We sell to water-sports schools and hire stations from a catalogue. They want an electric towing drone: an unmanned, radio-controlled boat that pulls one rider, with no driver and no fuel.

1. Volume: 300 boats a year.
2. Pull: up to 785 N on the rope, level and astern, starting from rest.
3. Speed: at least 40 km/h with a rider on a foil.
4. Power: 11 kW at the shafts in all. Supply 43.2 V nominal, 50.4 V full, to suit the chargers that customers already own.
5. Running time: one hour at a cruising draw of 3 kW.
6. Size: at most 2.0 m long, 0.75 m wide and 0.85 m high with everything fitted, to go in a van.
7. Mass: at most 85 kg ready to run. Two people carry it to the water.
8. Battery change: on the beach, by one person, without tools, lifting no more than 15 kg at a time. Any cover must stay open by itself in a wind of 8 m/s.
9. Control: speed and steering by radio from a hand remote at up to 500 m. Drive must stop when the signal is lost. A person beside the boat must be able to cut the power from outside.
10. Safety: a standard test finger, 12 mm thick and 80 mm long, must not touch a moving blade from any side.
11. Surroundings: salt and fresh water, strong sun, sand, and being run up on beaches.
12. Capsize and flooding: it must right itself, even after being held upside down for a minute, and must stay afloat when flooded.
13. Upkeep: weed and stones must be cleared from the drive with hand tools, without taking the drive out.

---

**What the rope and the rider ask**

1. **Two load cases size the drive.** At rest the boat must pull 785 N. At 40 km/h (11.1 m/s) its thrust must still tow a rider. The first wants much water and the second wants fast water.

2. **Water jets, not a propeller.** A propeller below the keel would strike sand at every landing and needs a guard against fingers. A jet keeps its blades inside the hull.

3. **Two jets, not one.** One jet of 785 N at the same jet speed needs a 65 mm nozzle, about 300 A from one supply, and a swivelling nozzle with its actuator in salt and sand. Two jets steer by unequal power. They lie 158 mm either side of the keel, so one at 400 N turns the boat with 63 N m. The price is that with one jet dead, nothing balances the other and the boat will not hold a straight course. Before release the controller must be made to stop the live jet at once; the boat then has to be fetched.

4. **Nozzles of 46 mm.** For 392 N each, water must leave at √(392 / (1000 × 0.00166)) = 15.4 m/s. A 60 mm nozzle gives the same pull at 11.8 m/s, hardly faster than the boat at top speed.

**Turning 11 kW into thrust**

5. **Direct drive.** Each motor gives 5.7 N m rated and 6.2 N m peak; 5.7 N m at 9,200 rpm is 5.5 kW. The 70 mm impeller should take about 5 N m at 8,400 rpm at rest, so no gearing is needed. The jaw coupling is rated at 12 N m.

6. **A shaft held at both ends.** A back-to-back pair of angular contact bearings takes the thrust on the dry side. If the impeller, about 0.2 kg, hung free 204 mm from them on the 14 mm shaft, the stiffness would be 3EI/L³ = 129 N/mm and it would whirl near 7,700 rpm, just below working speed. A water-lubricated bush in the stator's hub therefore steadies the tail. What passes the face seal drains through a weep hole before it reaches the bearings.

7. **The intake locates the pumps; the hull does not.** A rotomoulded wall is too inexact to align a shaft. The pump, and the bell housing that carries the motor, both screw to machined faces of one A356 casting. The pump's 105 mm collar passes a 108 mm hole in the transom, and its flange and an inner ring clamp the wall between two gaskets, squeezed from 4 to 3.2 mm. The pumps stand square to transom panels splayed by 10°, so each nozzle is cranked back by 10° to send its jet straight astern.

8. **One mouth, two ducts.** A 6 mm splitter runs down to the mouth, so that a stopped jet feeds no air to the other. The grate's slots are 11.5 mm wide. It comes off by two screws.

**Energy that one person can lift**

9. **Two packs, one for each jet.** Twelve groups of seven 5 Ah cells give 43.2 V, 35 Ah and 1,512 Wh. At 150 A each cell gives 21 A of its 50. A single pack would hold 11.8 kg of cells alone, leaving 3 kg for case, board and copper. Each of the two holds 5.9 kg.

10. **Packs stacked.** Side by side they are 680 mm wide, as wide as the boat. End to end, with the controller, they need 1,000 mm of a 900 mm bay. Stacked, they stand 178 mm high. The lower one lies upside down, so one design puts its socket on the proper side for either jet.

11. **Dead until plugged in.** A pack switches on only when its pilot loop closes through its plug and the stop button in the stern handle. Pressing the button cuts off both packs and disables both motor bridges.

12. **Cooling by the jets' own water.** Hoses of 6 mm bore run from each pump through the controller's cold plate and the motor's jacket, then overboard. Battery cables are 35 mm² and phase leads 25 mm². Threads differ between battery, motor and signal plugs, so none fits another's socket.

**A shell for beaches, wind and capsize**

13. **One-piece HDPE hull, 8 mm thick.** Rotomoulding suits 300 a year and leaves no seam between hull and deck. It asks for wide radii, so that the wall comes out even. The canopy (3.5 mm) and hatch (4 mm) are vacuum-formed ASA, which stands the sun.

14. **The hatch props the canopy.** The canopy first leans on its hinge stops at 95°. The hatch is raised, and the canopy is let down on it, at 48° and 70°. Two hooks hold the hatch's rim both ways, so the hinge stops put no moment on the thin rear wall.

15. **Tow eye metal on metal.** The M8 eye tightens on a stainless seat, which screws through the transom into a 70 × 130 × 5 mm plate. The pull spreads to 785 / 8,800 = 0.09 MPa on the plastic, on average. How far the 8 mm transom bends and creeps around the plate has to be worked out before release. The eye is rated for 140 kg, 1.75 times the load.

16. **Air and foam.** Air under the canopy should right the boat after a quick roll. In the bow, 785 g of foam at 35 kg/m³ fills 22 litres.

**How the pieces are made**

- Hull: rotomoulded, then routed and drilled in jigs.
- Intake: sand-cast with cores for the waterways, then machined.
- Impellers and nozzles (316), stators and bow handle (A356), hinge feet and arms (316): investment-cast. They have curved or branching shapes in small numbers.
- Shafts, pump housings, motor housings and the motors' end shields: turned, with bearing seats and spigots cut together where they must run true.
- Intake frame, grate, tow plate, hinge plate, controller lid and battery holders: laser-cut, and bent where needed.
- Battery shells, light lens and antenna base: injection-moulded, with draft. The shells' ribs, bosses and cord grooves justify tools.
- Flat gaskets: die-cut.
- Bought: motor stators and rotors, bearings, face seals, couplings, cells, plugs, latches, antennas, vents.

**Order of assembly**

1. Weld posts and bearers into the hull; set the rivet nuts; fit eyes, outlets, drain and handle; pour the foam.
2. Build both drives on the bench and bolt them to the intake.
3. Lay the inner transom gaskets and clamp rings in place, lower this unit through the bay, and screw it through the floor to the outer frame.
4. Fit the pumps from astern: housing, impeller, stator, nozzle.
5. Mount the controller; connect hoses and leads.
6. Fit battery holders and packs, then hatch, then canopy.

For a battery change, wing latches, strap buckles and plug collars all work by hand. The upper pack comes out first.

**Check against the brief**

The model still lacks seven things needed before release: the controller's stop for the live jet when the other dies, the fixed bars in the nozzles, the canopy's locking stay, the foam under the canopy, pumps and nozzles with more pull, packs with more capacity, and the hand remote.

1. Volume of 300: met by the processes chosen.
2. Pull of 785 N: to be tested. An estimated 25 l/s through 46 mm gives 376 N a jet; the nozzle's 11° cone narrows the jet further, for perhaps 400 N. The pair gives 750 to 800 N, near the onset of cavitation. There is no margin, and even faired bars in the nozzles (point 10) will cost some pull. Pump and nozzle must therefore be resized for more pull before release, without losing the top speed.
3. 40 km/h: to be tested.
4. 11 kW: met by the motors' rating, 2 × 5.5 kW; their cooling is to be tested. Full power lasts only 35 / 150 h = 14 minutes, in which the cells warm by about 44 K. Whether that keeps them within their limit on a hot day, or power must be cut back, has to be worked out. 43.2 V, and 50.4 V full: met, 12 × 3.6 and 12 × 4.2 V. Customers' chargers: open. Their plugs must fit the pack's keyed socket and close its pilot loop, or need an adapter; we must ask the buyer which plugs they have.
5. One hour at 3 kW: 3.02 kWh gives it on nominal capacity, with no reserve for ageing, so the packs need more capacity before release. To be tested.
6. Size: met, 1.75 × 0.68 × 0.73 m over the antennas.
7. Mass: 75 kg by design, without the canopy's foam and stay or the packs' added capacity; to be weighed.
8. Battery change: tool-free, met. Pack below 15 kg: to be weighed. Wind of 8 m/s: to be tested when propped; missed while the canopy leans on its stops, where its wall may crease. It must not be left there, and before release it needs a locking stay to the hull that holds it both ways in that wind.
9. Stop button: met. The hand remote must still be chosen. Speed and steering from it, radio reach and stopping on lost signal: to be tested.
10. Test finger: met. The slots are 11.5 mm wide, and the blades lie 83 mm inside the nearest edge of the exit. A small hand inside the nozzle could reach further, so before release the nozzles need fixed bars that keep it out, slim and faired to spare the pull. Their spacing has to be worked out for a child's hand, and the pull tested with them in place.
11. Surroundings: materials chosen for them; wear and corrosion to be tested.
12. Self-righting: missed after a minute upside down, because the canopy is not watertight and fills. Before release, closed-cell foam under it must replace the lost air; its volume and shape have to be worked out, clear of the raised hatch, and it adds weight. Righting is to be tested after a quick roll and after the full minute. Floating when flooded: to be tested.
13. Clearing the drive: met. Two screws free the grate. For weed round an impeller, three screws free the nozzle from astern, and the stator then draws out; the impeller follows once its nut is off.

design.py (build123d, millimetres) builds the pieces and their assembly, and ends with product, the parts list, where each made piece names the folder of its shop programs. Part 1 of 5:

FILE: design.py
import math
from functools import cache

from build123d import *
from build123d import make_hull as convex_hull


# x runs from the stern to the bow, y to port, z up from the keel. Port and starboard are mirror images.
SIDES = (1, -1)
BASE = (Align.CENTER, Align.CENTER, Align.MIN)
HANG = (Align.CENTER, Align.CENTER, Align.MAX)
SHALLOW, GENTLE = (2, 42), (2, 60)  # angles between faces, from and to

# ---- Hull
HULL_WALL = 8
BEAM_X = 600  # aft of this the bottom is prismatic
# Lines of the bottom, keel to chine: half breadth and height aft; x, half breadth and height at the stem; fullness
BOTTOM_LINES = [
    (10, -10, 1360, 10, -10, 3.0),
    (97, 63, 1510, 11, 50, 2.8),
    (114, 74, 1545, 11, 74, 2.9),
    (134, 75, 1562, 11, 88, 3.0),
    (216, 111, 1584, 11, 110, 3.0),
    (250, 105, 1598, 11, 124, 3.2),
    (282, 146, 1645, 11, 184, 3.4),
    (304, 155, 1660, 11, 204, 3.6),
]
# The widest line of the hull, and the outer edge of its rim: x, half breadth, height
KNUCKLE = [(40, 324, 304), (380, 337, 308), (700, 337, 314), (1000, 323, 323), (1230, 296, 330), (1420, 243, 334), (1570, 173, 336), (1686, 91, 337), (1756, 19, 338)]
RIM = [(40, 316), (380, 323), (700, 319), (1000, 305), (1225, 279), (1410, 229), (1555, 162), (1666, 84), (1734, 18)]
RIM_AT, RIM_RISE = (247, 354), 0.016
STEM = [(1270, 0), (1385, 11), (1442, 29), (1502, 59), (1555, 98), (1597, 141), (1685, 253), (1748, 338)]
BOW_RAKE, SIDES_TOP = 0.55, 460
PAD_Z, PAD_END, KEEL_START = 52, 522, 1000  # the flat for the intake runs out into the keel at 6 degrees, so that the water stays on it
TRANSOM_X, TRANSOM_FLAT = 70, 100
JET_SPLAY = 10  # each pump stands square to its panel of the transom, and its nozzle turns the jet straight astern
DECK_Z, NOTCH_X = 340, 243
FOREDECK_TOP, FOREDECK_SLOPE, FOREDECK_RIDGE, FOREDECK_FALL = (1560, 423), 19, 70, 0.32
FOREDECK_GAP = 6  # to the canopy's nose
AFT_WALL_X, AFT_WALL_Y, AFT_WALL_Z = (94, 182), 297, 382
GRIP_TOP, GRIP_UNDER = 367, 303  # the stern handle
DIMPLE_X, DIMPLE_D, DIMPLE_DEPTH, DIMPLE_SLOPE = 57, 24, 3, 35  # the stop button lies in it; sloped and rounded
WELL = [(150, 268), (450, 270), (750, 260), (1000, 242), (1220, 210), (1410, 147), (1570, 60)]  # x, half breadth at WELL_Z
WELL_Z = 326
BAY_X, BAY_LENGTH, BAY_WIDTH, BAY_CORNER = 735, 900, 396, 56
COAMING_Z, COAMING_FLANGE = 366, 18
# Radii; a negative one fills a hollow, and an edge that runs over another is the tighter. Wide enough for an even wall
CHINE_R, STRAKE_R, PROFILE_R, KEEL_R, TRANSOM_R, DECK_R, SHEER_R, ROOT_R = 22, -14, 28, 17, 15, 17, 13, -13

# ---- Canopy
CANOPY_WALL = 3.5
# x; half breadth at the rim; half breadth and height of the crease, and of the shoulder; height of the crown
CANOPY_ROWS = [
    (60, 316, 297, 447, 261, 486, 551),
    (245, 317, 294, 447, 259, 488, 576),
    (430, 316, 289, 447, 257, 490, 582),
    (615, 312, 284, 445, 254, 491, 580),
    (800, 307, 276, 440, 248, 486, 572),
    (985, 297, 265, 433, 235, 473, 559),
    (1170, 281, 248, 424, 216, 455, 528),
    (1355, 244, 216, 409, 186, 431, 479),
    (1540, 156, 145, 394, 118, 404, 421),
]
CANOPY_GAP, LIP = 4, 7
NOSE = [(1537, 56), (1490, 188)]  # the nose in plan: x, half breadth
RAKE = 0.18  # the rear wall leans forward by this much
REAR_FOOT, REAR_FLAT, REAR_SWEEP = (102, 386), 161, 0.24
PANEL_DEPTH, PANEL_FOOT, PANEL_SHOULDER = 8, (148, 438), (212, 524)
STEP, STEP_LEAN = 13, 0.55
CREASE_R, LIP_R, STEP_R, STEP_FOOT_R, PANEL_R, REAR_R = 26, 15, 21, -14, 15, 12  # wide enough for an even wall
# Upper edges of the two steps in the top: x, half breadth
LOWER_STEP = [(50, 133), (301, 238), (500, 238), (689, 233), (800, 197), (913, 154), (1040, 144), (1190, 128), (1370, 110), (1560, 94)]
UPPER_STEP = [(50, 77), (325, 208), (458, 213), (597, 174), (1030, 58)]
UPPER_END, UPPER_RAMP = 928, 21  # the upper step runs out forward in a ramp
NOTCH = [(165, 390), (228, 342), (239, 342)]
TRIM_FROM, TRIM_TO, TRIM_LIP, TRIM_GRIP = 249, 1484, 1.2, 3  # the black edge trim

# ---- Hinges and latches
CANOPY_PIN, CANOPY_HINGE_Y, CANOPY_SWING = (62, 398), 70, 95
GASKET_T, GASKET_SHEET = 1, 1.2  # under flanges, lids and fittings: squeezed, and free
RIVET_NUT_WALL, RIVET_NUT_RIM = 1.5, 1  # fittings on closed parts of the hull are screwed from outside, into blind rivet nuts
PIN_HEIGHT, PIN_BORE, EAR_PLAY = 30, 6.1, 0.3
FOOT_BASE, FOOT_SCREW = (42, 52, 4), (6, 18)
EAR, ARM, EYE_R, HEEL = 4, 10, 7, 3
ARM_BASE, ARM_SCREW_Y = (26, 44, 6.5), 14
HINGE_PLATE, HINGE_PLATE_Z, PLATE_T, BACKING_T = (42, 232), 411, 3, 5
HATCH_PIN, HATCH_HINGE_Y, HATCH_SWING = (1258, DECK_Z + GASKET_T + PIN_HEIGHT), 115, 110
# The open canopy is propped on the raised hatch, at these angles of the two. The hatch's weight keeps its rim in two hooks, which hold the canopy both ways.
PROPPED, PROP_HOOK_Y, PROP_HOOK_T, PROP_HOOK_BAR, PROP_LIP, PROP_PLAY = (48, 70), 135, 6, 7, 8, 1.5
BULKHEAD_T, BULKHEAD_LEAN, BULKHEAD_SCREW_UP = 10, 14, 34  # it stands square to the canopy's crown; the hooks' screws lie so far above the hatch's rim
PROP_WASHER = (18, 6.4, 1.6)  # ISO 7093
HATCH_WALL, HATCH_RIM, HATCH_TOP, HATCH_DRAFT = 4, 343, 395, 4
HATCH_GROW, HATCH_ARM_Z = 36, 358
HATCH_SEAL, HATCH_SQUEEZE = 14, 5.5  # a hollow bulb of EPDM sponge, which follows the hatch as it bows between hinges and latches
BULB_WALL, BULB_VENTS, BULB_VENT_D = 1.2, 3, 2  # vents in each long side
BULB_AT, BULB_SINK = 7.5, 0.4  # it lies so far outside the bay's edge, and is drawn so far into the coaming
STIFFENER, STIFFENER_WALL, STIFFENER_R, STIFFENER_Y = (780, 20, 40), 2, 2.5, 150  # they keep the long sides of the hatch down on the seal
HINGE_STRIP = (16, 280, 4)  # behind the hatch's hinge arms
HATCH_PANEL = [(420, 42), (690, 42), (750, 76), (925, 76), (1000, 120), (1050, 120)]  # the raised panel: x, half breadth
HATCH_LATCH = (328, 120)
LATCH_X, LATCH_GRIP, LATCH_REACH, LATCH_D = 1492, HATCH_TOP - COAMING_Z + HULL_WALL, 50, 22
CAM_RAMP = 3.3
LATCH_FLANGE, BEZEL_D, BEZEL_FLOOR, BEZEL_RIM = 44, 76, 1, 3.5  # the nose latch sits in a bezel
STRIKER_WIDTH, STRIKER_LEGS, STRIKER_SCREW = 64, (18.8, 27), (13, 20)

# ---- Deck fittings, light and antennas
HANDLE_X, HANDLE_SPAN, HANDLE_HEIGHT, HANDLE_D = 1654, 113, 32, 18
HANDLE_BORE, HANDLE_SEAT = 11, 9  # its screws lie deep in its legs
BOW_EYE_SHARE, TOW_EYE_Z, DRAIN_Z = 0.905, 242, 82
# The tow eye is tightened on a seat, which screws through the transom into the tow plate and is locked against it by a nut
EYE_SEAT, EYE_SHANK, EYE_THREAD, EYE_PIN_HOLE = (38, 4), (16, 30), 26.5, (4, 2, 29)  # flange and shank: diameter and length; holes for a pin spanner: diameter, depth, spacing
TOW_PLATE, EYE_SINK, EYE_CORD = (70, 130, 5), 23, 2.5  # the seat's O-ring lies in a countersink of the hull
OUTLET_AT = (387, 291)
DECK_SOCKET_AT, DECK_VENT_AT, VENT_D = (140, 20), (145, -60), 20
FOAM_FROM, FOAM_TO, FOAM_TOP = 1220, 1500, 290  # it keeps a flooded boat afloat
MAST_X, PAD_TOP, MAST_HEIGHT = 555, 613, 14
ANTENNAS = [(40, 0), (-17, 34), (-17, -34)]
ANTENNA_LENGTH = 102
LIGHT_Z, LIGHT, LIGHT_SCREW_Y = 536, (24, 218, 9), 98
LENS_WALL, LIGHT_BOARD = 2.6, (18, 189)

# ---- Jets. Lengths run forward along the jet's axis from the transom's outer face
JET_Y, JET_Z = 158, 168
IMPELLER_D, TIP_GAP = 70, 0.3
PUMP_BORE, LINER_D, PUMP_D, SOCKET_D = IMPELLER_D + 2 * TIP_GAP, 75, 85, 80
# Each pump is screwed to the machined face of its socket on the intake. Its flange and a ring inside then clamp the transom between two gaskets, wherever it lies in its wider hole.
# The ring seats on the collar, which sets their squeeze: 20%, or 10 to 30 at the limits of the moulded wall.
TRANSOM_GASKET_T, TRANSOM_GASKET_SHEET, PUMP_FLANGE_D, CLAMP_RING_T = 3.2, 4, 118, 5
PUMP_FACE, COLLAR_D, COLLAR_TO = -7, 105, HULL_WALL + TRANSOM_GASKET_T
STATOR_FROM, STATOR_TO, LINER_TO, SOCKET_FACE, PUMP_END = -5, 42, 84, 82, 104
PUMP_PCD, SOCKET_FLANGE, TRANSOM_HOLE_D, BONDED_SEAL_T, NOZZLE_THREAD = 95, (106, 12), 108, 1, 10
NOZZLE_L, NOZZLE_BORE, NOZZLE_WALL, NOZZLE_LUG, SPOUT_AT = 30, 46, 4, 4.5, (40, -22)
NOZZLE_LIP = (12, 11)  # length and half angle of the cone before the exit
PICKUP_AT, VANES, HUB_D = 24, 6, 28
VANE_FROM, VANE_TO, VANE_T, VANE_TWIST = STATOR_FROM + 2, STATOR_TO - 3, 2.5, 44  # they meet the swirl at 42 degrees, and leave it straight
TOOTH = (6, 3)  # on the nozzle's spigot; it keeps the stator from turning
# At rest each impeller turns at 8400 rpm, takes 5 N m and moves 25 l/s: 400 N, at a suction specific speed of 4.5 and 31 m/s at the tip.
# Under way the intake's ram feeds it, and it takes 5.5 kW at 9200 rpm. Its blades lie 88 behind the exit, out of a finger's reach.
IMPELLER_FROM, IMPELLER_TO, BLADES_AT, BLADES, BLADE_WRAP = 44, 82, 52, 3, 116
BLADE_PITCH, BLADE_T, BLADE_EDGE = (100, 64), (4.4, 2), (1.8, 1.4)  # the pitch at the trailing and at the leading edge; thicknesses along the axis, at the root and at the tip
LEADING_EDGE_AT = BLADES_AT + sum(BLADE_PITCH) / 2 * BLADE_WRAP / 360 - 0.3  # the blades are faired on their suction side, to an edge of 0.4
IMPELLER_BORE, IMPELLER_KEYWAY, IMPELLER_KEY_AT = 10, 6.4, 63
BUSH_AT, BUSH_L, BUSH_FLANGE = 14, 15, (16, 1.5)
BOSS_FACE, BOSS_D, BELL_SPIGOT_D, BELL_PCD, SHAFT_WAY, LEAD_IN = 255, 64, 36, 48, (18, 75), 1
# The duct from pump to mouth: centre, turn inboard, dip, half height, half width
DUCT = [((215, 131, 165), 19, 9, 35.5, 35.3), ((252, 110, 148), 33, 27, 37, 35), ((294, 76, 119), 34, 46, 43, 35), ((343, 38, 91), 19, 71, 59, 35.5), ((388, 13, 60), 0, 90, 80, 36)]
DUCT_WALL, SPLITTER = 5, 6  # the splitter parts the two ducts down to the mouth, so that a stopped jet feeds no air to the other
MOUTH_X, MOUTH, INTAKE_FLANGE, INTAKE_FLANGE_T = 388, (164, 100, 36), (232, 148, 62), 11
# The hull's floor is milled to an even thickness under the flange, and lies between it and a frame; sleeves take the screws' load and set the gasket's squeeze
FLOOR_T, INTAKE_GASKET_T, INTAKE_GASKET_SHEET, INTAKE_SLEEVE_D, FRAME_T, FRAME_SINK = 6, 4, 5, 10, 5, 13.5
INTAKE_SCREWS = [(x, side * y) for x, y in ((-101, 22), (-12, 64), (44, 64), (96, 38)) for side in SIDES]
GRATE_SCREWS, GRATE_RIM, GRATE_TONGUE, GRATE_SLOT, GRATE_BAR = [(side * 92, 0) for side in SIDES], 3.5, 16, 11.5, 4
ANODE_AT, ANODE = (-136, 0), (40, 10, 5.5)  # zinc: diameter, height, web under its screw

# ---- Drives. Lengths run forward from the face of the intake's boss
SHAFT_D, WET_SHAFT_D, BEARING_D, BEARING_W = 12, 14, 28, 8  # bearings 7001 on k5 in H7: a pair back to back takes the jet's thrust, and a wave washer preloads the motor's
BEARING_LAND, BALL_D = 17.1, 4
SEAL_AT, SEAL_HEAD, SEAL_SEAT = -20, (24, 18), (25, 7)  # face seal EN 12756: its running face; diameter and length of its two halves
SEAL_GRIP = 0.1  # of its rubber cup in the bore, and of its bellows on the shaft
SPIGOT_FROM, WEEP_AT, WEEP_D, BEARINGS_AT, SPACER_L = -40, 4, 4, (8, 16), 12
HUB_AT, HUB_L, SPIDER_L, COUPLING_D = 36, 18, 13, 30
BELL_FLOOR, BELL_BORE, BELL_FLANGE, MOTOR_FACE, FLANGE_D, FLANGE_PCD = 30, 60, 8, 91, 120, 110
MOTOR_D, MOTOR_PCD, SHIELD_T, SHIELD_SINK, HOUSING_D, HOUSING_L, JACKET_D = 96, 80, 12, 4.5, 88, 124, 100
HOUSING_FROM = MOTOR_FACE + SHIELD_T
HOUSING_TO = HOUSING_FROM + HOUSING_L
STACK_D, STACK_BORE, STACK_L, STACK_FROM, ROTOR_BORE = 72, 40, 80, HOUSING_FROM + 20, 16
MOTOR_BEARINGS_AT = (HOUSING_FROM - 7, HOUSING_TO - 1)
JACKET_PORTS = ((HOUSING_FROM + 26, 180), (HOUSING_TO - 26, 0))  # place and turn: in at the bottom aft, out at the top forward
JACKET_LAND, JACKET_RAMP, JACKET_RELIEF_D = 18.5, 3, 90  # the ports open into a relief, clear of the O-rings that pass them
ELBOW_H, ELBOW_TURN = 6.5, 70
GLAND_PCD, HOUSING_THREAD, BOSS_THREAD = 50, 13, 11.5
POWER_CABLE_D, PHASE_CABLE_D, SENSOR_CABLE_D = 11, 9.5, 4  # silicone cables of 35 and 25 mm2
MOTOR_GLAND, SENSOR_GLAND = (16, 20, 10), (12, 15, 7)  # thread of pitch 1.5, width across flats, and the thickest cable
GLAND_THREADS = [SENSOR_GLAND[0], *[MOTOR_GLAND[0]] * 3]
# Turned pieces as steps (diameter, from, to), and their grooves
PUMP_OUTSIDE = [(PUMP_FLANGE_D, PUMP_FACE, -TRANSOM_GASKET_T), (COLLAR_D, -TRANSOM_GASKET_T, COLLAR_TO), (PUMP_D, COLLAR_TO, SOCKET_FACE), (SOCKET_D - 0.06, SOCKET_FACE, PUMP_END)]
PUMP_INSIDE = [(LINER_D, PUMP_FACE, LINER_TO), (PUMP_BORE, LINER_TO, PUMP_END)]
PUMP_GROOVES = [(76, 95, 98.4)]
WEAR_RING = [(LINER_D + 0.09, STATOR_TO, LINER_TO)], [(PUMP_BORE, STATOR_TO, LINER_TO)]  # shut in between a shoulder and the stator
STATOR_OUTSIDE, STATOR_GROOVES = [(LINER_D - 0.06, STATOR_FROM, STATOR_TO)], [(73.6, PICKUP_AT - 4, PICKUP_AT + 4)]
BUSH_SEAT = BUSH_AT + BUSH_L - BUSH_FLANGE[1]
STATOR_INSIDE = [(12, STATOR_FROM, BUSH_SEAT), (21, BUSH_SEAT, STATOR_TO)]
TAIL_CONE = [(0, -31), (2, -31), (HUB_D / 2, STATOR_FROM - 2), (HUB_D / 2, STATOR_FROM), (6.04, STATOR_FROM), (6.04, 7), (5.5, 8), (0, 8)]  # the spigot is knurled
PUMP_SHAFT = [(7.96, BUSH_AT + 1, 30), (10, 30, IMPELLER_FROM + 1), (9.98, IMPELLER_FROM + 1, IMPELLER_TO), (WET_SHAFT_D, IMPELLER_TO, BOSS_FACE + BEARINGS_AT[0]),
              (SHAFT_D, BOSS_FACE + BEARINGS_AT[0], BOSS_FACE + HUB_AT + HUB_L)]
SEAL_FROM = SEAL_AT - SEAL_HEAD[1]
PUMP_SHAFT_GROOVES = [(8, IMPELLER_FROM - 2, IMPELLER_FROM + 1), (13.4, BOSS_FACE + SEAL_FROM - 1.1, BOSS_FACE + SEAL_FROM)]
SPACER = (16, SHAFT_D + 0.1, 0, SPACER_L)  # outside, bore, from, to
BELL_OUTSIDE = [(BELL_SPIGOT_D - 0.04, SPIGOT_FROM, 0), (BELL_BORE + 6, 0, MOTOR_FACE - BELL_FLANGE), (FLANGE_D, MOTOR_FACE - BELL_FLANGE, MOTOR_FACE)]
BELL_INSIDE = [(28, SPIGOT_FROM, SEAL_AT), (SEAL_SEAT[0], SEAL_AT, SEAL_AT + SEAL_SEAT[1]), (19.5, SEAL_AT + SEAL_SEAT[1], BEARINGS_AT[0]),
               (BEARING_D, BEARINGS_AT[0], BELL_FLOOR), (BELL_BORE, BELL_FLOOR, MOTOR_FACE)]
BELL_GROOVES, BELL_CLIP_GROOVE = [(33, -34, -31.3)], (29.4, BEARINGS_AT[1] + BEARING_W, BEARINGS_AT[1] + BEARING_W + 1.3)
DRIVE_SHIELD = ([(BELL_BORE - 0.04, MOTOR_FACE - 3, MOTOR_FACE), (FLANGE_D, MOTOR_FACE, HOUSING_FROM), (STACK_D - 4.04, HOUSING_FROM, HOUSING_FROM + 4)],
                [(20, MOTOR_FACE - 3, MOTOR_BEARINGS_AT[0]), (BEARING_D, MOTOR_BEARINGS_AT[0], HOUSING_FROM + 4)])
END_SHIELD = ([(STACK_D - 0.04, HOUSING_TO - 4, HOUSING_TO), (MOTOR_D, HOUSING_TO, HOUSING_TO + SHIELD_T)],
              [(BEARING_D, HOUSING_TO - 4, MOTOR_BEARINGS_AT[1] + BEARING_W + 1)])
MOTOR_HOUSING = [(HOUSING_D - 0.08, HOUSING_FROM, HOUSING_TO)], [(STACK_D - 4, HOUSING_FROM, STACK_FROM), (STACK_D, STACK_FROM, HOUSING_TO)]
MOTOR_GROOVES = [(85, HOUSING_FROM + 15, HOUSING_FROM + 17.7), (80, HOUSING_FROM + 21, HOUSING_TO - 21), (85, HOUSING_TO - 17.7, HOUSING_TO - 15)]
JACKET = [(JACKET_D, HOUSING_FROM, HOUSING_TO)], [(HOUSING_D, HOUSING_FROM, HOUSING_TO)]
JACKET_RELIEF = [(HOUSING_D / 2, HOUSING_FROM + JACKET_LAND), (JACKET_RELIEF_D / 2, HOUSING_FROM + JACKET_LAND + JACKET_RAMP),
                 (JACKET_RELIEF_D / 2, HOUSING_TO - JACKET_LAND - JACKET_RAMP), (HOUSING_D / 2, HOUSING_TO - JACKET_LAND)]
MOTOR_SHAFT = [(SHAFT_D, HUB_AT + HUB_L + SPIDER_L, MOTOR_BEARINGS_AT[0] + BEARING_W), (16, MOTOR_BEARINGS_AT[0] + BEARING_W, STACK_FROM - 6), (19, STACK_FROM - 6, STACK_FROM),
               (ROTOR_BORE - 0.04, STACK_FROM, MOTOR_BEARINGS_AT[1]), (SHAFT_D, MOTOR_BEARINGS_AT[1], MOTOR_BEARINGS_AT[1] + BEARING_W - 0.5)]
HUB_KEYS_AT = (HUB_AT + HUB_L / 2, HUB_AT + 1.5 * HUB_L + SPIDER_L)
SMALL_KEY, LARGE_KEY = (16, 3, 1.8), (12, 4, 2.5)  # DIN 6885 A: length, width, depth in the shaft

# ---- Controller
CASE_AT, CASE, CASE_BODY_WIDTH = (397, 0, 251), (220, 360, 62), 320
CASE_WALL, CASE_FRONT, CASE_FLOOR, CASE_CORNER, LID_T, LID_THREAD, FLOOR_THREAD = 5, 13, 10, 12, 3, 10.5, 6.2
# The lid is screwed down on the metal, and squeezes a cord by 25% in a groove that passes inside the screws
LID_SCREWS = [(end * x, side * y) for x, y in ((104.5, 21), (104.5, 84), (103, 153), (34.5, 154.5)) for end in SIDES for side in SIDES]
LID_BOSS_R, LID_CORD, LID_GROOVE, GROOVE_LAND = 7, 2, (2.6, 1.5), 1.2  # the groove's width and depth
POST, POST_Y, POST_THREAD = (30, 20), 170, 20
BUFFERS, BUFFER_H = [(x, side * POST_Y) for x in (-90, 90) for side in SIDES], 25
SOCKET_Z, BATTERY_SOCKET_Y, MOTOR_SOCKET_Y, CASE_VENT_Y = 33, 118, 50, -52
POWER_PLUG, MOTOR_PLUG, SIGNAL_PLUG = (45, 50, 58), (45, 52, 58), (20, 20, 27)  # threads of pitch 1.5 in the panel and in the collar, and the outside; no plug fits another's socket
POLE_PITCH, PHASE_PCD = 22, 26  # of the contacts, which are 12 across in shrouds of 16
SOCKET_THREADS = [plug[0] for plug in (POWER_PLUG, POWER_PLUG, MOTOR_PLUG, MOTOR_PLUG, SIGNAL_PLUG)]
COLD_PLATE, COLD_PLATE_X, CHANNEL_X, CHANNEL_TURN, CHANNEL_W, CHANNEL_DEPTH = (120, 300, 14), -12, 28, 60, 10, 11
COLD_PLATE_SCREWS = [(x, side * y) for x in (-51, 51) for y in (18, 140) for side in SIDES]
POWER_BOARD, POWER_BOARD_AT, BOARD_T, PAD_T = (170, 104), (-9, 92), 1.6, 1
LOGIC_BOARD, LOGIC_BOARD_X, STANDOFF_H, BOARD_INSET = (130, 62), -20, 6, 5
LEG_PITCH, LEGS_X, CLAMP_SCREW_Y = 40, -4, 22  # screws between the bridge's legs press the board on to its pad
TERMINAL, LUG_T, LUG_BEND, POWER_LUG, PHASE_LUG = (14, 8), 2.5, (10, 3.5, 45), (11, 16), (9.5, 14)  # the barrels: diameter and length

# ---- Batteries
BATTERY, BATTERY_X, BATTERY_CORNER, BATTERY_WALL, BATTERY_FLANGE, BATTERY_DRAFT = (390, 340, 89), 975, 34, 3.5, 11, 1.5
SEAM_Z, SEAM_FLANGE_T, SEAM_BOSS = 72, 4.5, 14
GRIP_SLOT, GRIP_SLOT_X, GRIP_LIP = (40, 130), -144.5, 3
# The lid is screwed down on the base, and squeezes two cords by 25%: one round the pack, one round the grip. All screws lie on their wet side.
SEAM_CORD, SEAM_GROOVE, SEAM_GROOVE_AT = 3, (3.8, 2.25), 0.4  # the groove's width and depth, and its middle, from the wall's wet face
SIDE_SCREWS_X, END_SCREWS_Y, GRIP_SCREWS_Y = (-150, -90, -30, 30, 90, 150), (-127, -63.5, 0, 63.5, 127), (-46, 0, 46)
# Ribs stiffen both faces, and rise at the walls to ledges that carry the cell holders
BATTERY_RIB, BATTERY_RIBS_Y, LEDGE, LEDGE_PLAY = (2, 3.5), (-104, -52, 0, 52, 104), 8, 0.2
BATTERY_PANEL, BATTERY_PANEL_X, BATTERY_PANEL_CUT = (262, 286, 0.6), 32, 18
SIDE_COVER, SIDE_COVER_Z, COVER_RIB, COVER_SCREWS_X, COVER_ROWS, COVER_PILOT = (284, 48, 2), 33, (4.2, 6.5), (-114, -38, 38, 114), 34, (1.7, 7.8)
BATTERY_SOCKET_AT, GAUGE_AT, GAUGE_D = (97, 36), (-146, -108), 44  # the vent lies opposite the socket
# 12 x 7 power cells 21700 of 5 Ah and 8 milliohm: 35 Ah. At 150 A each gives 21 A of its 50, and warms by 3 K a minute, 44 K in a whole discharge at full power.
CELL_D, CELL_L, CELL_PITCH, CELLS_IN_ROW, ROWS, ROW_PITCH, CELLS_AT = 21.6, 70.2, 22, 7, 12, 24.5, (30, -52)
CELL_PAD_T, BUS_T, BUS_W, END_BUS_W, CELL_HOLDER_T, CELL_HOLDERS_Z = 2, 0.5, 44, 22, 6, (24, 59)
# A sheet covers the rims of the cans. The plates reach the cells through it by dimples, which hang on necks that melt if a cell shorts.
INSULATOR_T, INSULATOR_HOLE, DIMPLE_TOP, FUSE_SLOT, FUSE_NECK = 0.5, 12, 7, (11, 13), 1.5
BMS_BOARD, BMS_AT, SPREADER_T, SPREADER_HOLE, FUSE_PITCH, FUSE_T = (270, 96), (CELLS_AT[0], 86, 11), 4, 3.4, 30, 1
BMS_CLAMP_SCREWS = [(x, y) for x in (40, 122) for y in (-12, 22)] + [(-62, 0)]  # beside the MOSFETs and the fuse
BEARER_X, BEARER_T, BEARER_HALF, BEARER_TOP, BEARER_THREAD, LIMBER = 165, 20, 160, 128, 19, 10
HOLDER_T, HOLDER_BEND, HOLDER_LENGTH, HOLDER_HEIGHT, HOLDER_STOP, HOLDER_PLAY = 5, 7.5, 112, 150, 130, 1
HOLDER_SCREWS_Y, HOLDER_PAD_T, HOLDER_PAD_X, STRAP_X = (-100, 0, 100), 6, 155, 122

# ---- Where wires meet the boards
POWER_TERMINALS = {"plus": (-66, 43), "minus": (-66, -43), **{phase: (LEGS_X + k * LEG_PITCH, 0) for k, phase in zip((-1, 0, 1), "UVW")}}
POWER_HEADER = (-79, 0)
LOGIC_PADS = {"bridge": (-48, 17), "sensors": (42, 22), "battery": (-40, 6), "deck": (56, 0)}
ANTENNA_JACKS = [(28, 14), (-8.5, 22), (28, -26)]
BMS_TERMINALS = {"cells plus": (-100, -25), "cells minus": (81, -34), "plus": (-100, 15), "minus": (81, 36)}
BMS_PADS = {"fuse": (-80, -5), "gauge": (-75, 40), "socket": (-112, 38), "thermistors": (28, -32)}
BMS_TAPS = [((k + 1 - ROWS / 2) * ROW_PITCH, 4 - BMS_BOARD[1] / 2) for k in range(ROWS - 1)]
LIGHT_PADS = [(0, 1.5 * side) for side in SIDES]


def rim_z(x):
    return RIM_AT[1] + (x - RIM_AT[0]) * RIM_RISE


def foredeck_z(x):
    return FOREDECK_TOP[1] - (x - FOREDECK_TOP[0]) * math.tan(math.radians(FOREDECK_SLOPE))


def between(rows, x):
    """The row at x, on straight lines between the given rows."""
    k = max(0, min(len(rows) - 2, sum(row[0] <= x for row in rows) - 1))
    t = (x - rows[k][0]) / (rows[k + 1][0] - rows[k][0])
    return [a + t * (b - a) for a, b in zip(rows[k], rows[k + 1])]


def across(point):
    return Vector(point.X, -point.Y, point.Z)


def curve(points):
    return Edge.make_spline([Vector(p) for p in points], parameters=list(range(len(points))))


def along(edge, share):
    """The point of a curve at that share of its parameter."""
    line = edge.geom_adaptor()
    return Vector(line.Value(line.FirstParameter() + share * (line.LastParameter() - line.FirstParameter())))


def mitre(first, second, wall):
    """The move that takes an edge between two faces, given by their outward normals, inward by wall."""
    return (first + second) * (-wall / (1 + first.dot(second)))


def faceted(faces, wall=0.0):
    """The solid behind flat faces (point, outward normal), each with its mirror image, less a wall."""
    solid = Solid.make_box(2400, 1200, 1200, Plane((-300, -600, -300)))
    for point, normal in faces:
        point, normal = Vector(point), Vector(normal).normalized()
        for p, n in [(point, normal), (across(point), across(normal))][: 2 if normal.Y else 1]:
            solid = solid.cut(Solid.make_box(8000, 8000, 4000).moved(Plane(p - n * wall, z_dir=n).location * Pos(-4000, -4000)))
    return solid


def inset(points, wall):
    """A line of (u, v) points, moved to its left by wall."""
    points = [Vector(*p) for p in points]
    normals = [Vector((b - a).Y, -(b - a).X).normalized() for a, b in zip(points, points[1:])]
    return [tuple(p + mitre(m, n, wall))[:2] for p, m, n in zip(points, normals[:1] + normals, normals + normals[-1:])]


def side_prism(edges):
    return Solid.extrude(Face(Wire(edges)).moved(Location((0, -500, 0))), (0, 1000, 0))


def straight(points):
    return [Edge.make_line(a, b) for a, b in zip(points, points[1:])]


def box_faces(aft, fore, half, low):
    return [((aft, 0, 0), (-1, 0, 0)), ((fore, 0, 0), (1, 0, 0)), ((0, half, 0), (0, 1, 0)), ((0, 0, low), (0, 0, -1))]


def radius_at(radius, wall):
    """A ridge's radius, or a hollow's, on the face that lies a wall inside it. Both come out a little thicker than the wall."""
    ridge, root = (0.9, 1) if abs(wall) == CANOPY_WALL else (0.98, 0.93)
    return radius - ridge * wall if radius > 0 else root * wall - radius


def rounded(body, radius, wall, where=lambda middle: True, angles=(2, 180)):
    """The body with its sharp ridges filleted or, for a negative radius, its hollows; edges are picked by their middle and their angle."""
    body, sides, edges = body.solid(), {}, ShapeList()
    for face in body.faces():
        for edge in face.edges():
            sides.setdefault(edge, []).append(face)
    for edge, faces in sides.items():
        if len(faces) == 2 and edge.length > 0.01 and where(middle := edge @ 0.5):
            first, second = (face.normal_at(middle) for face in faces)
            if angles[0] < first.get_angle(second) < angles[1] and first.cross(second).dot(edge % 0.5) * radius > 0:
                edges.append(edge)
    return body.fillet(radius_at(radius, wall), edges.sort_by(Axis((0, 0, 0), (1, 0.1, 0.01))))


def hollow(body, room, opening, wall):
    """The skin between a body and the room in it, which are knit together round an opening in a level face."""
    faces = list(Shell.extrude(opening.outer_wire(), (0, 0, -wall)).faces())
    for solid, gap in ((body, opening), (room, opening.moved(up(-wall)))):
        top = min(solid.faces().filter_by(Plane.XY), key=lambda face: face.distance_to(gap.center()))
        faces += [face for face in solid.faces() if face != top] + [Face(top.outer_wire(), [gap.outer_wire()])]
    return Solid(Shell(faces))


@cache
def hull_lines(wall):
    """The port lines of the hull from keel to rim, each as points from stern to stem, a wall inside the skin."""
    shares = [k / 32 for k in range(33)]
    knuckle = curve(KNUCKLE)
    upper = [[along(line, t) for t in shares] for line in (knuckle, curve([(x, y, rim_z(x)) for x, y in RIM]))]
    lines = []
    for beam, low, stem_x, stem_y, stem_z, full in BOTTOM_LINES:
        line = []
        for point in upper[0]:
            run = max(0, (point.X - BEAM_X) / (KNUCKLE[-1][0] - BEAM_X))
            x = min(point.X, BEAM_X) + run * (stem_x - BEAM_X)
            line.append(Vector(x, beam + (stem_y - beam) * run**full, low + (stem_z - low) * run**4))
        lines.append(line)
    lines += upper
    inner = []
    for i, line in enumerate(lines):
        edge, moved = curve(line), []
        for k, point in enumerate(line):
            way = along(edge, min(shares[k] + 1e-3, 1)) - along(edge, max(shares[k] - 1e-3, 0))
            below = (point - lines[i - 1][k]).cross(way).normalized() if i else Vector(0, 0, -1)
            above = (lines[i + 1][k] - point).cross(way).normalized() if i + 1 < len(lines) else Vector(-RIM_RISE, 0, 1).normalized()
            moved.append(point + mitre(below, above, wall))
        inner.append(moved)
    inner[0] = [Vector(p.X, p.Y, inner[0][0].Z) for p in inner[0]]
    return inner


def ring(line):
    other = [across(p) for p in reversed(line)]
    return Wire([curve(line), Edge.make_line(line[-1], other[0]), curve(other), Edge.make_line(other[-1], line[0])])


def bay_outline(grow, z):
    """The bay's opening, grown all round, as a face at height z."""
    with BuildSketch(Plane((BAY_X, 0, z))) as outline:
        RectangleRounded(BAY_LENGTH + 2 * grow, BAY_WIDTH + 2 * grow, BAY_CORNER + grow)
    return outline.sketch.face()


def nose_sweep():
    return (NOSE[0][0] - NOSE[1][0]) / (NOSE[1][1] - NOSE[0][1])


def hull_sides(wall):
    """Bottom and sides, lofted through their sections and carried up past the deck. The chines fade out at the stem."""
    *lines, rim = hull_lines(wall)
    lines.append([a + (b - a) * ((SIDES_TOP - a.Z) / (b.Z - a.Z)) for a, b in zip(lines[-1], rim)])
    sections = []
    for k, points in enumerate(zip(*lines)):
        start, edges = points[0], []
        for line, low, point, high in zip(lines[1:], points, points[1:], points[2:]):
            way = (line[min(k + 1, len(line) - 1)] - line[max(k - 1, 0)]).normalized()
            below, above = (point - low).cross(way), (high - point).cross(way)
            radius = radius_at(CHINE_R if below.cross(above).dot(way) > 0 else STRAKE_R, wall)
            reach = math.hypot(3, radius * math.tan(math.radians(below.get_angle(above) / 2)))
            first, second = point + (low - point) * (reach / below.length), point + (high - point) * (reach / above.length)
            edges += [Edge.make_line(start, first), Edge.make_bezier(first, point, second)]
            start = second
        sections.append(Wire([*edges, Edge.make_line(start, points[-1])]))
    port = Shell.make_loft(sections)
    border = [edge for edge in port.edges() if sum(edge in face.edges() for face in port.faces()) == 1]
    return Solid(Shell([*port.faces(), *port.mirror(Plane.XZ).faces(), *(Face.make_surface_from_curves(edge, edge.mirror(Plane.XZ)) for edge in border)]))


def hull_profile(wall):
    """The hull seen from the side: the intake's flat, the keel and the stem."""
    stem, (bow_x, bow_z) = curve([(x, 0, z) for x, z in STEM]), STEM[-1]
    side = inset([(0, PAD_Z), (PAD_END, PAD_Z), (KEEL_START, 0), *[(p.X, p.Z) for p in (along(stem, k / 21) for k in range(22))], (bow_x - 140 * BOW_RAKE, bow_z + 140)], wall)
    side = [Vector(x, 0, z) for x, z in side]
    bow = Edge.make_spline(side[3:-1], tangents=[Vector(1, 0, 0), side[-2] - side[-3]])
    profile = side_prism([*straight(side[:4]), bow, *straight([*side[-2:], Vector(0, 0, side[-1].Z), side[0]])])
    for radius in (PROFILE_R, -PROFILE_R):
        profile = rounded(profile, radius, wall, lambda middle: abs(middle.Y) < 1 and middle.Z < bow_z + 10, (2, 80))
    return profile


def under_deck(wall):
    """All that lies under the deck: the after deck and the well, which drain astern, the rim, and the foredeck."""
    lean, slope, last = math.tan(math.radians(3)), math.tan(math.radians(FOREDECK_SLOPE)), len(WELL) - 1
    slab, plan = faceted(box_faces(0, FOREDECK_TOP[0], 400, -50)), curve(WELL)
    outward = [(along(plan, min(k / last + 1e-3, 1)) - along(plan, max(k / last - 1e-3, 0))).cross(Vector(0, 0, -1)).normalized() for k in range(last + 1)]
    well = Solid.make_loft([ring([Vector(*at, WELL_Z + rise) + out * (rise + wall * math.sqrt(2)) for at, out in zip(WELL, outward)]) for rise in (-16, 64)], ruled=True)
    rim = (slab & faceted([((RIM_AT[0], 0, RIM_AT[1]), (-RIM_RISE, 0, 1)), ((NOTCH_X, 0, DECK_Z), (-0.7, 0, 1))], wall)) - well
    deck = (slab & faceted([((0, 0, DECK_Z), (0, 0, 1))], wall)).fuse(*rim.solids())
    deck = rounded(deck, CHINE_R, wall, lambda middle: NOTCH_X < middle.X < 280 and 250 < abs(middle.Y) < 320)
    for radius in (DECK_R, -DECK_R):
        deck = rounded(deck, radius, wall, lambda middle: middle.X < FOREDECK_TOP[0] - 15, GENTLE)
    top, face_x = Vector(FOREDECK_TOP[0], 0, FOREDECK_TOP[1]), NOSE[0][0] + FOREDECK_GAP
    crown = faceted([(top, (slope, 0, 1)), (top + Vector(0, FOREDECK_RIDGE, 0), (slope, FOREDECK_FALL, 1))], wall) & faceted(box_faces(1400, 1850, 260, -50))
    nose = faceted([((face_x, 0, 430), (1, 0, -lean)), ((face_x, NOSE[0][1] + 16, rim_z(NOSE[0][0])), (1, nose_sweep(), -0.45))], -wall)
    nose &= faceted([((0, 0, 290), (0, 0, -1)), ((0, 0, 500), (0, 0, 1))])
    foredeck = (rounded(crown, 200, wall, angles=SHALLOW) - rounded(nose, 30, -wall, angles=SHALLOW)) & faceted([((1510, 160, 374), (-1, 0.5, 0.7))], wall)
    corner, outward = Vector(1490, 222, 336), Vector(0.45, 1, 0.4)  # a plane just clear of the bow, on which the fillets end
    deck = (deck + foredeck) & faceted([(corner, outward)])
    for radius in (DECK_R, -8):
        deck = rounded(deck, radius, wall, lambda middle: 1450 < middle.X < FOREDECK_TOP[0] - 2 and max((p - corner).dot(outward) for p in (middle, across(middle))) < -1 and middle.Z > 300)
    return deck


@cache
def hull_body(wall=0.0):
    """Hull and deck as one solid; with a wall, the room inside them."""
    splay, (aft, fore) = math.tan(math.radians(JET_SPLAY)), AFT_WALL_X
    transom = faceted([((TRANSOM_X, 0, 0), (-1, 0, 0)), ((TRANSOM_X, TRANSOM_FLAT, 0), (-1, splay, 0))], wall)
    aft_wall = faceted([((aft, 0, DECK_Z), (-1, 0, 0.4)), ((aft, TRANSOM_FLAT, DECK_Z), (-1, splay, 0.4)), ((0, AFT_WALL_Y, DECK_Z), (0, 1, 0.1)), ((0, 0, AFT_WALL_Z), (0, 0, 1)),
                        ((fore, 0, AFT_WALL_Z), (1, 0, 0.3)), ((0, 0, DECK_Z - 15 - wall), (0, 0, -1))], wall)
    grip = faceted([((2, 0, GRIP_UNDER), (-1, 0, 0.3)), ((0, 0, GRIP_TOP), (0, 0, 1)), ((0, 0, GRIP_UNDER), (0, 0, -1)), ((30, 0, GRIP_TOP), (-1, 0, 1)),
                    ((2, 90, GRIP_UNDER), (-0.8, 1, 0.2)), ((140 + wall, 0, 0), (1, 0, 0))], wall)
    coaming = inset([(COAMING_FLANGE + 1.5, DECK_Z - 2 - wall), (COAMING_FLANGE, COAMING_Z), (0, COAMING_Z)], wall)[:-1]
    body = rounded(hull_sides(wall) & hull_profile(wall), KEEL_R, wall, lambda middle: middle.X > 100 and middle.Z < 420 and abs(middle.Y) < 100)
    body = rounded(body & rounded(transom, CHINE_R, wall, angles=SHALLOW), TRANSOM_R, wall, lambda middle: middle.X < 125 and middle.Z < 390, (45, 180))
    body = rounded(body & under_deck(wall), SHEER_R, wall, lambda middle: middle.Z > WELL_Z)
    aft_wall = rounded(aft_wall, 17, wall, lambda middle: DECK_Z < middle.Z < GRIP_TOP)
    body = rounded(body + rounded(aft_wall, SHEER_R, wall, lambda middle: middle.Z > GRIP_TOP), -9, wall, lambda middle: middle.X < NOTCH_X and middle.Z > WELL_Z)
    body = rounded(body + rounded(grip, SHEER_R, wall, lambda middle: middle.X < 135), -6, wall, lambda middle: middle.X < 125)
    body += Solid.make_loft([bay_outline(grow, z).outer_wire() for grow, z in coaming], ruled=True)
    for radius in (SHEER_R, ROOT_R):
        body = rounded(body, radius, wall, lambda middle: abs(middle.X - BAY_X) < BAY_LENGTH / 2 + 25 and abs(middle.Y) < BAY_WIDTH / 2 + 25 and middle.Z > WELL_Z)
    slope = math.radians(DIMPLE_SLOPE)
    floor = DIMPLE_D / 2 + wall * math.tan(slope / 2)
    body -= Solid.make_cone(floor, floor + 4 / math.tan(slope), 4, Plane((DIMPLE_X, 0, GRIP_TOP - DIMPLE_DEPTH - wall)))
    for radius in (11, -3):
        body = rounded(body, radius, wall, lambda middle: math.hypot(middle.X - DIMPLE_X, middle.Y) < DIMPLE_D and middle.Z > DECK_Z)
    return body


def crown_z(x, y, lift=0.0):
    """Height of the canopy's top at a place, lifted by its steps."""
    rows = CANOPY_ROWS
    share = (x - rows[0][0]) / (rows[-1][0] - rows[0][0])
    shoulder = along(curve([(r[4], r[5], r[6]) for r in rows]), share)
    return shoulder.Z + lift - (shoulder.Z - shoulder.Y) * (y / shoulder.X) ** 2


def canopy_loft(wall, lift=0):
    """The canopy's smooth body; with lift, only its top, raised by that much."""
    rows, count, sections = CANOPY_ROWS, 16, []
    creases, shoulders = curve([r[1:4] for r in rows]), curve([r[4:] for r in rows])
    length = rows[-1][0] - rows[0][0]

    def outline(share):
        x, (rim, crease_y, crease_z), (y, z, crown) = rows[0][0] + share * length, along(creases, share), along(shoulders, share)
        lip = rim_z(x) + CANOPY_GAP + LIP
        top = [Vector(x, y * k / 4, crown + lift - (crown - z) * (k / 4) ** 2) for k in range(4, -1, -1)]
        return [Vector(x, rim + (lip - 300) * 0.02, 300), Vector(x, rim, lip), Vector(x, crease_y, crease_z), *top], 2 * (crown - z) / y**2

    for share in [k / count for k in range(count + 1)]:
        (points, bow), ahead, behind = outline(share), outline(share + 1e-3)[0], outline(share - 1e-3)[0]
        moved = []
        for k, point in enumerate(points):
            way, arch = ahead[k] - behind[k], Vector(0, -1, bow * point.Y)
            faces = [point - points[k - 1] if 0 < k < 4 and not lift else None, points[k + 1] - point if k < 3 else arch]
            first, second = ((face or faces[1]).cross(way).normalized() for face in faces)
            move = mitre(first, second, wall)
            moved.append(point + move - way * (move.X / way.X))
        top = moved[3:] + [across(p) for p in moved[-2:2:-1]]
        foot = [Vector(top[0].X, top[0].Y, 310)] if lift else [Vector(moved[0].X, moved[0].Y, 300 - wall), *moved[1:3]]
        sections.append(Wire([*straight([*foot, top[0]]), curve(top), *straight([top[-1], *map(across, foot[::-1]), foot[0]])]))
    return Solid.make_loft(sections)


def terrace(edge, lift, wall):
    """What lies inside a step of the canopy's top: risers of about 60 degrees, down from its upper edge."""
    plane = Plane((0, 0, 0), x_dir=(1, 0, 0), z_dir=(0, -STEP_LEAN, 1))
    line = inset([tuple(plane.to_local_coords(Vector(x, y, crown_z(x, y, lift))))[:2] for x, y in edge[::-1]], wall)
    with BuildSketch(plane) as plan:
        Polygon(*line, (line[-1][0], -200), (line[0][0], -200), align=None)
        fillet([corner for corner in plan.vertices() if line[-1][0] + 1 < corner.X < line[0][0] - 1], 50)
    port = Solid.extrude(plan.sketch.face(), plane.z_dir * 800)
    return port & port.mirror(Plane.XZ)


def rear_x(z):
    return REAR_FOOT[0] + (z - REAR_FOOT[1]) * RAKE


def canopy_rear(wall):
    """All that lies ahead of the canopy's rear wall, with its sunk panel."""
    foot = Vector(REAR_FOOT[0], REAR_FLAT, REAR_FOOT[1])
    rear = [(foot, (-1, 0, RAKE)), (foot, (-1, REAR_SWEEP, RAKE))]
    floor = faceted([(point + Vector(PANEL_DEPTH, 0, 0), normal) for point, normal in rear], wall)
    low, high = Vector(rear_x(PANEL_FOOT[1]), *PANEL_FOOT), Vector(rear_x(PANEL_SHOULDER[1]) + (PANEL_SHOULDER[0] - REAR_FLAT) * REAR_SWEEP, *PANEL_SHOULDER)
    border = faceted([(low, (1, 0, -1.2)), (low, (high - low).cross(Vector(1, -1, 0))), ((250, 0, 0), (1, 0, 0)), ((0, 0, 660), (0, 0, 1)), ((90, 0, 0), (-1, 0, 0))], -wall)
    border = rounded(border, 20, -wall, lambda middle: 100 < middle.X < 240 and abs(middle.Y) > 20 and middle.Z < 600, (2, 70))
    end = rounded(faceted([*rear, ((0, 0, 640), (0, 0, 1))], wall), 40, wall, angles=SHALLOW) - (border - rounded(floor, 40, wall, angles=SHALLOW))
    for radius in (PANEL_R, -PANEL_DEPTH):
        end = rounded(end, radius, wall, lambda middle: 420 < middle.Z < 630 and abs(middle.Y) < 400)
    return end


@cache
def canopy_body(wall=0.0):
    """The canopy as a solid, before it is trimmed; with a wall, the room under it."""
    quarter = [((174, 296, 448), (-0.173, 0.978, 0.118))]
    pad = [((0, 0, PAD_TOP), (0, 0, 1)), ((0, 0, PAD_TOP - 18 - wall), (0, 0, -1)), ((MAST_X - 32, 0, PAD_TOP), (-1, 0, 1.4)), ((MAST_X + 68, 14, PAD_TOP), (0.55, 0.84, 1.4)),
           ((MAST_X + 68, 0, PAD_TOP), (1, 0, 1.4)), ((MAST_X, 60, PAD_TOP), (0, 1, 1.4))]
    ramp = [((UPPER_END, 0, crown_z(UPPER_END, 0, 2 * STEP)), (math.tan(math.radians(UPPER_RAMP)), 0.3, 1)), ((0, 0, 500), (0, 0, -1))]
    body = rounded(canopy_loft(wall), CREASE_R, wall, lambda middle: middle.Z > 400, GENTLE)
    body = rounded(body, LIP_R, wall, lambda middle: middle.Z > 340, (2, 50))
    body = rounded(body & faceted(quarter, wall), STEP_R, wall, lambda middle: middle.X < 300, SHALLOW)
    for edge, lift, ends in ((LOWER_STEP, STEP, faceted([((0, 0, 380), (0, 0, -1))])), (UPPER_STEP, 2 * STEP, faceted(ramp, wall))):
        step = canopy_loft(wall, lift) & terrace(edge, lift, wall) & ends
        step = rounded(step, STEP_R, wall, lambda middle: middle.Z > crown_z(middle.X, middle.Y, STEP - lift), GENTLE)
        body = rounded(body + step, STEP_FOOT_R, wall)
    body = rounded(body + rounded(faceted(pad, wall), 12, wall, angles=GENTLE), -10, wall, lambda middle: middle.Z > PAD_TOP - 20)
    return rounded(body & canopy_rear(wall), REAR_R, wall, lambda middle: middle.X < 200 and middle.Z > 305)

def canopy_trim():
    """All that lies above the canopy's rim and behind its nose."""
    rim = [(0, REAR_FOOT[1]), (NOTCH[0][0], REAR_FOOT[1]), *NOTCH[1:], *[(x, rim_z(x) + CANOPY_GAP) for x in (RIM_AT[0], 1600)], (1600, 700), (0, 700), (0, REAR_FOOT[1])]
    return side_prism(straight([Vector(x, 0, z) for x, z in rim])) & faceted([((*NOSE[0], 0), (1, sweep, 0)) for sweep in (0, nose_sweep())])


# ---- Places
def facing(origin, normal, x_dir=(0, 1, 0)):
    return Location(Plane(origin, x_dir=x_dir, z_dir=normal))


def up(z):
    return Pos(0, 0, z)


FLIP = Rot(180, 0, 0)


def circle_of(count, pcd, z, first=0.0, flip=False):
    return [Rot(0, 0, first + 360 * k / count) * Pos(pcd / 2, 0, z) * Rot(180 * flip, 0, 0) for k in range(count)]


def motor_bolts(z, flip=False):
    return circle_of(4, MOTOR_PCD, z, 45, flip)


def flange_bolts(z):
    return circle_of(4, FLANGE_PCD, z, 45)


def bell_bolts(z):
    return circle_of(4, BELL_PCD, z, 45)


def radial(radius, z, turn=0):
    return Rot(0, 0, turn) * Pos(radius, 0, z) * Rot(0, 90, 0)


def jet(side):
    """A jet's frame on the transom: z forward along its axis, x up."""
    splay = math.radians(JET_SPLAY)
    return facing((TRANSOM_X + (JET_Y - TRANSOM_FLAT) * math.tan(splay), side * JET_Y, JET_Z), (math.cos(splay), -side * math.sin(splay), 0), (0, 0, 1))


def drive(side):
    return jet(side) * up(BOSS_FACE)


def transom(z):
    return facing((TRANSOM_X, 0, z), (-1, 0, 0), (0, 0, 1))


def rear_wall(z, depth=0):
    """On the canopy's rear wall: z outward, x up."""
    return facing((rear_x(z) + depth, 0, z), (-1, 0, RAKE), (RAKE, 0, 1))


def hatch_front(y):
    draft = math.tan(math.radians(HATCH_DRAFT))
    return facing((BAY_X + BAY_LENGTH / 2 + HATCH_GROW - (HATCH_ARM_Z - HATCH_RIM) * draft, y, HATCH_ARM_Z), (1, 0, draft), (-draft, 0, 1))


def swung(pin, angle):
    return Pos(pin[0], 0, pin[1]) * Rot(0, angle, 0) * Pos(-pin[0], 0, -pin[1])


def propping_rim():
    """Where the hatch's after rim lies against the canopy when it props it, in the canopy as drawn: x out along the hatch, z toward its top."""
    return swung(CANOPY_PIN, PROPPED[0]) * swung(HATCH_PIN, PROPPED[1]) * Pos(BAY_X - BAY_LENGTH / 2 - HATCH_GROW, 0, HATCH_RIM) * Rot(0, 0, 180)


def bulkhead_face():
    """On the fore face of the canopy's bulkhead, between the hooks' screws: z forward, x up."""
    lean = math.tan(math.radians(BULKHEAD_LEAN))
    return facing(propping_rim().position, (1, 0, -lean), (lean, 0, 1)) * Pos(BULKHEAD_SCREW_UP, 0, -PROP_HOOK_BAR - 3)


def canopy_latch():
    slope = (crown_z(LATCH_X - 5, 0) - crown_z(LATCH_X + 5, 0)) / 10
    return facing((LATCH_X, 0, crown_z(LATCH_X, 0, STEP)), (slope, 0, 1), (1, 0, -slope))


def foredeck_face(z):
    """On the rear face of the foredeck: z outward, x up."""
    lean = math.tan(math.radians(3))
    return facing((NOSE[0][0] + FOREDECK_GAP + (z - 430) * lean, 0, z), (-1, 0, lean), (lean, 0, 1))


def striker_place():
    """At the striker's outer corner, where its lip lies on the latch's cam. It stands on the heads of its rivet nuts."""
    lip, face = Plane(canopy_latch() * up(BEZEL_FLOOR + PLATE_T - LATCH_GRIP)), Plane(foredeck_face(400) * up(GASKET_T))
    return Pos(lip.origin + lip.x_dir * ((face.origin - lip.origin).dot(face.z_dir) / lip.x_dir.dot(face.z_dir)) - face.origin) * Location(face)


def striker_bend():
    return 180 - Plane(canopy_latch()).x_dir.get_angle(Plane(foredeck_face(400)).x_dir)


def bow_eye():
    stem = curve([(x, 0, z) for x, z in STEM])
    way = along(stem, BOW_EYE_SHARE + 0.01) - along(stem, BOW_EYE_SHARE - 0.01)
    return facing(along(stem, BOW_EYE_SHARE), (way.Z, 0, -way.X), way)


def hull_point(line, x):
    """The point of a line of the hull at x."""
    edge, low, high = curve(line), 0, 1
    for _ in range(30):
        low, high = ((low + high) / 2, high) if along(edge, (low + high) / 2).X < x else (low, (low + high) / 2)
    return along(edge, low)


@cache
def outlet(side):
    (chine, knuckle), (x, z) = hull_lines(0.0)[-3:-1], OUTLET_AT
    low, high = hull_point(chine, x), hull_point(knuckle, x)
    point, normal = low + (high - low) * ((z - low.Z) / (high.Z - low.Z)), (high - low).cross(hull_point(knuckle, x + 5) - hull_point(knuckle, x - 5))
    return facing(point, normal, high - low) if side > 0 else facing(across(point), across(normal), across(high - low))


def battery_place(k):
    """The upper battery feeds the port jet; the lower lies upside down and feeds the starboard jet."""
    return Pos(BATTERY_X, 0, BEARER_TOP + HOLDER_T + HOLDER_PAD_T + BATTERY[2]) * Rot(180 * k, 0, 0)


def battery_wall(turn, size, aside, z):
    """On a wall of a battery's base, across which it has that size: z outward, x up."""
    return Rot(0, 0, turn) * Pos(BATTERY_FLANGE - size / 2, aside, SEAM_Z) * Rot(0, -90 - BATTERY_DRAFT, 0) * Pos(z - SEAM_Z, 0, 0)


def corners_of(size):
    return [Pos(x * (size[0] / 2 - BOARD_INSET), y * (size[1] / 2 - BOARD_INSET)) for x in SIDES for y in SIDES]


HANDLE = Pos(HANDLE_X, 0, foredeck_z(HANDLE_X)) * Rot(0, FOREDECK_SLOPE, 0)
EYE_SEAT_STEPS, EYE_PIN_HOLES = [(EYE_SHANK[0], -EYE_SHANK[1], 0), (EYE_SEAT[0], 0, EYE_SEAT[1])], circle_of(2, EYE_PIN_HOLE[2], EYE_SEAT[1], 90)
HANDLE_FEET = [Pos(side * HANDLE_SPAN / 2, 0, 0) for side in SIDES]
FOOT_SEATS = [*(Pos(CANOPY_PIN[0], side * CANOPY_HINGE_Y, GRIP_TOP) for side in SIDES), *(Pos(HATCH_PIN[0], side * HATCH_HINGE_Y, DECK_Z) * Rot(0, 0, 180) for side in SIDES)]
FEET = [seat * up(GASKET_T) for seat in FOOT_SEATS]
FOOT_HOLES = [Pos(FOOT_SCREW[0], side * FOOT_SCREW[1], FOOT_BASE[2]) for side in SIDES]
ARM_HOLES = [Pos(0, side * ARM_SCREW_Y) for side in SIDES]
CANOPY_ARM, HATCH_ARM = (rear_wall(HINGE_PLATE_Z) * up(PLATE_T), CANOPY_PIN, CANOPY_SWING), (hatch_front(0), HATCH_PIN, HATCH_SWING)
CANOPY_ARMS = [Pos(0, side * CANOPY_HINGE_Y) for side in SIDES]
PROP_HOOKS = [Pos(0, side * PROP_HOOK_Y) for side in SIDES]
HATCH_LATCHES = [Pos(HATCH_LATCH[0], side * HATCH_LATCH[1], HATCH_TOP) * Rot(0, 0, 180) for side in SIDES]
STRIKER_HOLES = [Pos(-STRIKER_SCREW[0], side * STRIKER_SCREW[1]) for side in SIDES]
LIGHT_HOLES = [Pos(0, side * LIGHT_SCREW_Y) for side in SIDES]
MAST = Pos(MAST_X, 0, PAD_TOP)
DECK_SOCKET, DECK_VENT, STOP_SEAT = Pos(*DECK_SOCKET_AT, AFT_WALL_Z), Pos(*DECK_VENT_AT, AFT_WALL_Z), Pos(DIMPLE_X, 0, GRIP_TOP - DIMPLE_DEPTH)
INTAKE_SEAT, INTAKE_THREAD = PAD_Z + FLOOR_T + INTAKE_GASKET_T, 13
INTAKE_HOLES = [Pos(MOUTH_X + x, y, INTAKE_SEAT) * FLIP for x, y in INTAKE_SCREWS + GRATE_SCREWS]
PUMP_HOLES, CLAMP_HOLES, NOZZLE_HOLES = circle_of(3, PUMP_PCD, 0, 60, True), circle_of(6, PUMP_PCD, 0, 30, True), circle_of(3, PUMP_PCD, PUMP_FACE, 0, True)
PICKUP_HOLES = [radial(LINER_D / 2, PICKUP_AT, turn) for turn in (0, 120, 240)]
BELL_WINDOWS, WEEP_HOLE = [radial(BELL_BORE / 2 + 3, z) for z in HUB_KEYS_AT], radial(BELL_BORE / 2 + 3, WEEP_AT, 180)
JACKET_HOLES = [radial(JACKET_D / 2, *port) for port in JACKET_PORTS]
GLAND_HOLES = circle_of(4, GLAND_PCD, HOUSING_TO + SHIELD_T)
HOUSING_HOLES = motor_bolts(HOUSING_FROM, True) + motor_bolts(HOUSING_TO)
CASE_PLACE = Pos(*CASE_AT)
CASE_SOCKETS = [facing((CASE[0] / 2, y, SOCKET_Z), (1, 0, 0)) for y in (BATTERY_SOCKET_Y, -BATTERY_SOCKET_Y, MOTOR_SOCKET_Y, -MOTOR_SOCKET_Y, 0)]
CASE_VENT = facing((-CASE[0] / 2, CASE_VENT_Y, SOCKET_Z), (-1, 0, 0))
COLD_PLATE_PLACE = CASE_PLACE * Pos(COLD_PLATE_X, 0, -GASKET_T - COLD_PLATE[2])
COLD_PORTS = [facing((x, side * COLD_PLATE[1] / 2, COLD_PLATE[2] / 2), (0, side, 0), (1, 0, 0)) for side in SIDES for x in (-CHANNEL_X, CHANNEL_X)]
POWER_BOARDS = [Pos(POWER_BOARD_AT[0], side * POWER_BOARD_AT[1], CASE_FLOOR) for side in SIDES]
LOGIC_PLACE = Pos(LOGIC_BOARD_X, 0, CASE_FLOOR)
POWER_BOARD_SCREWS = corners_of(POWER_BOARD) + [Pos(LEGS_X + k * LEG_PITCH, side * CLAMP_SCREW_Y) for k in (-1.5, -0.5, 0.5, 1.5) for side in SIDES]
BATTERY_SOCKET, BATTERY_VENT = (battery_wall(0, BATTERY[0], side * BATTERY_SOCKET_AT[0], BATTERY_SOCKET_AT[1]) for side in SIDES)
BATTERY_HOLES = [(BATTERY_SOCKET, POWER_PLUG[0] + 0.5), (BATTERY_VENT, VENT_D + 0.5)]
# On the wet face of the walls at the seam, with x outward: each place has a screw in the middle of the flange
SEAM_PLACES = [*(Pos(x, side * (BATTERY[1] / 2 - BATTERY_FLANGE)) * Rot(0, 0, 90 * side) for x in SIDE_SCREWS_X for side in SIDES),
               *(Pos(side * (BATTERY[0] / 2 - BATTERY_FLANGE), y) * Rot(0, 0, 90 - 90 * side) for y in END_SCREWS_Y for side in SIDES),
               *(Pos(GRIP_SLOT_X + GRIP_SLOT[0] / 2, y) * Rot(0, 0, 180) for y in GRIP_SCREWS_Y)]
BATTERY_SCREWS = [tuple((at * Pos(BATTERY_FLANGE / 2, 0)).position)[:2] for at in SEAM_PLACES]
SIDE_COVERS = [battery_wall(90 * side, BATTERY[1], 0, SIDE_COVER_Z) * up(COVER_RIB[1]) * Rot(0, 0, 90) for side in SIDES]
COVER_SCREWS = [Pos(x, side * COVER_ROWS / 2) for x in COVER_SCREWS_X for side in SIDES]
BMS_PLACE, BMS_SCREWS = Pos(*BMS_AT) * up(SPREADER_T + PAD_T), corners_of(BMS_BOARD) + [Pos(*at) for at in BMS_CLAMP_SCREWS]
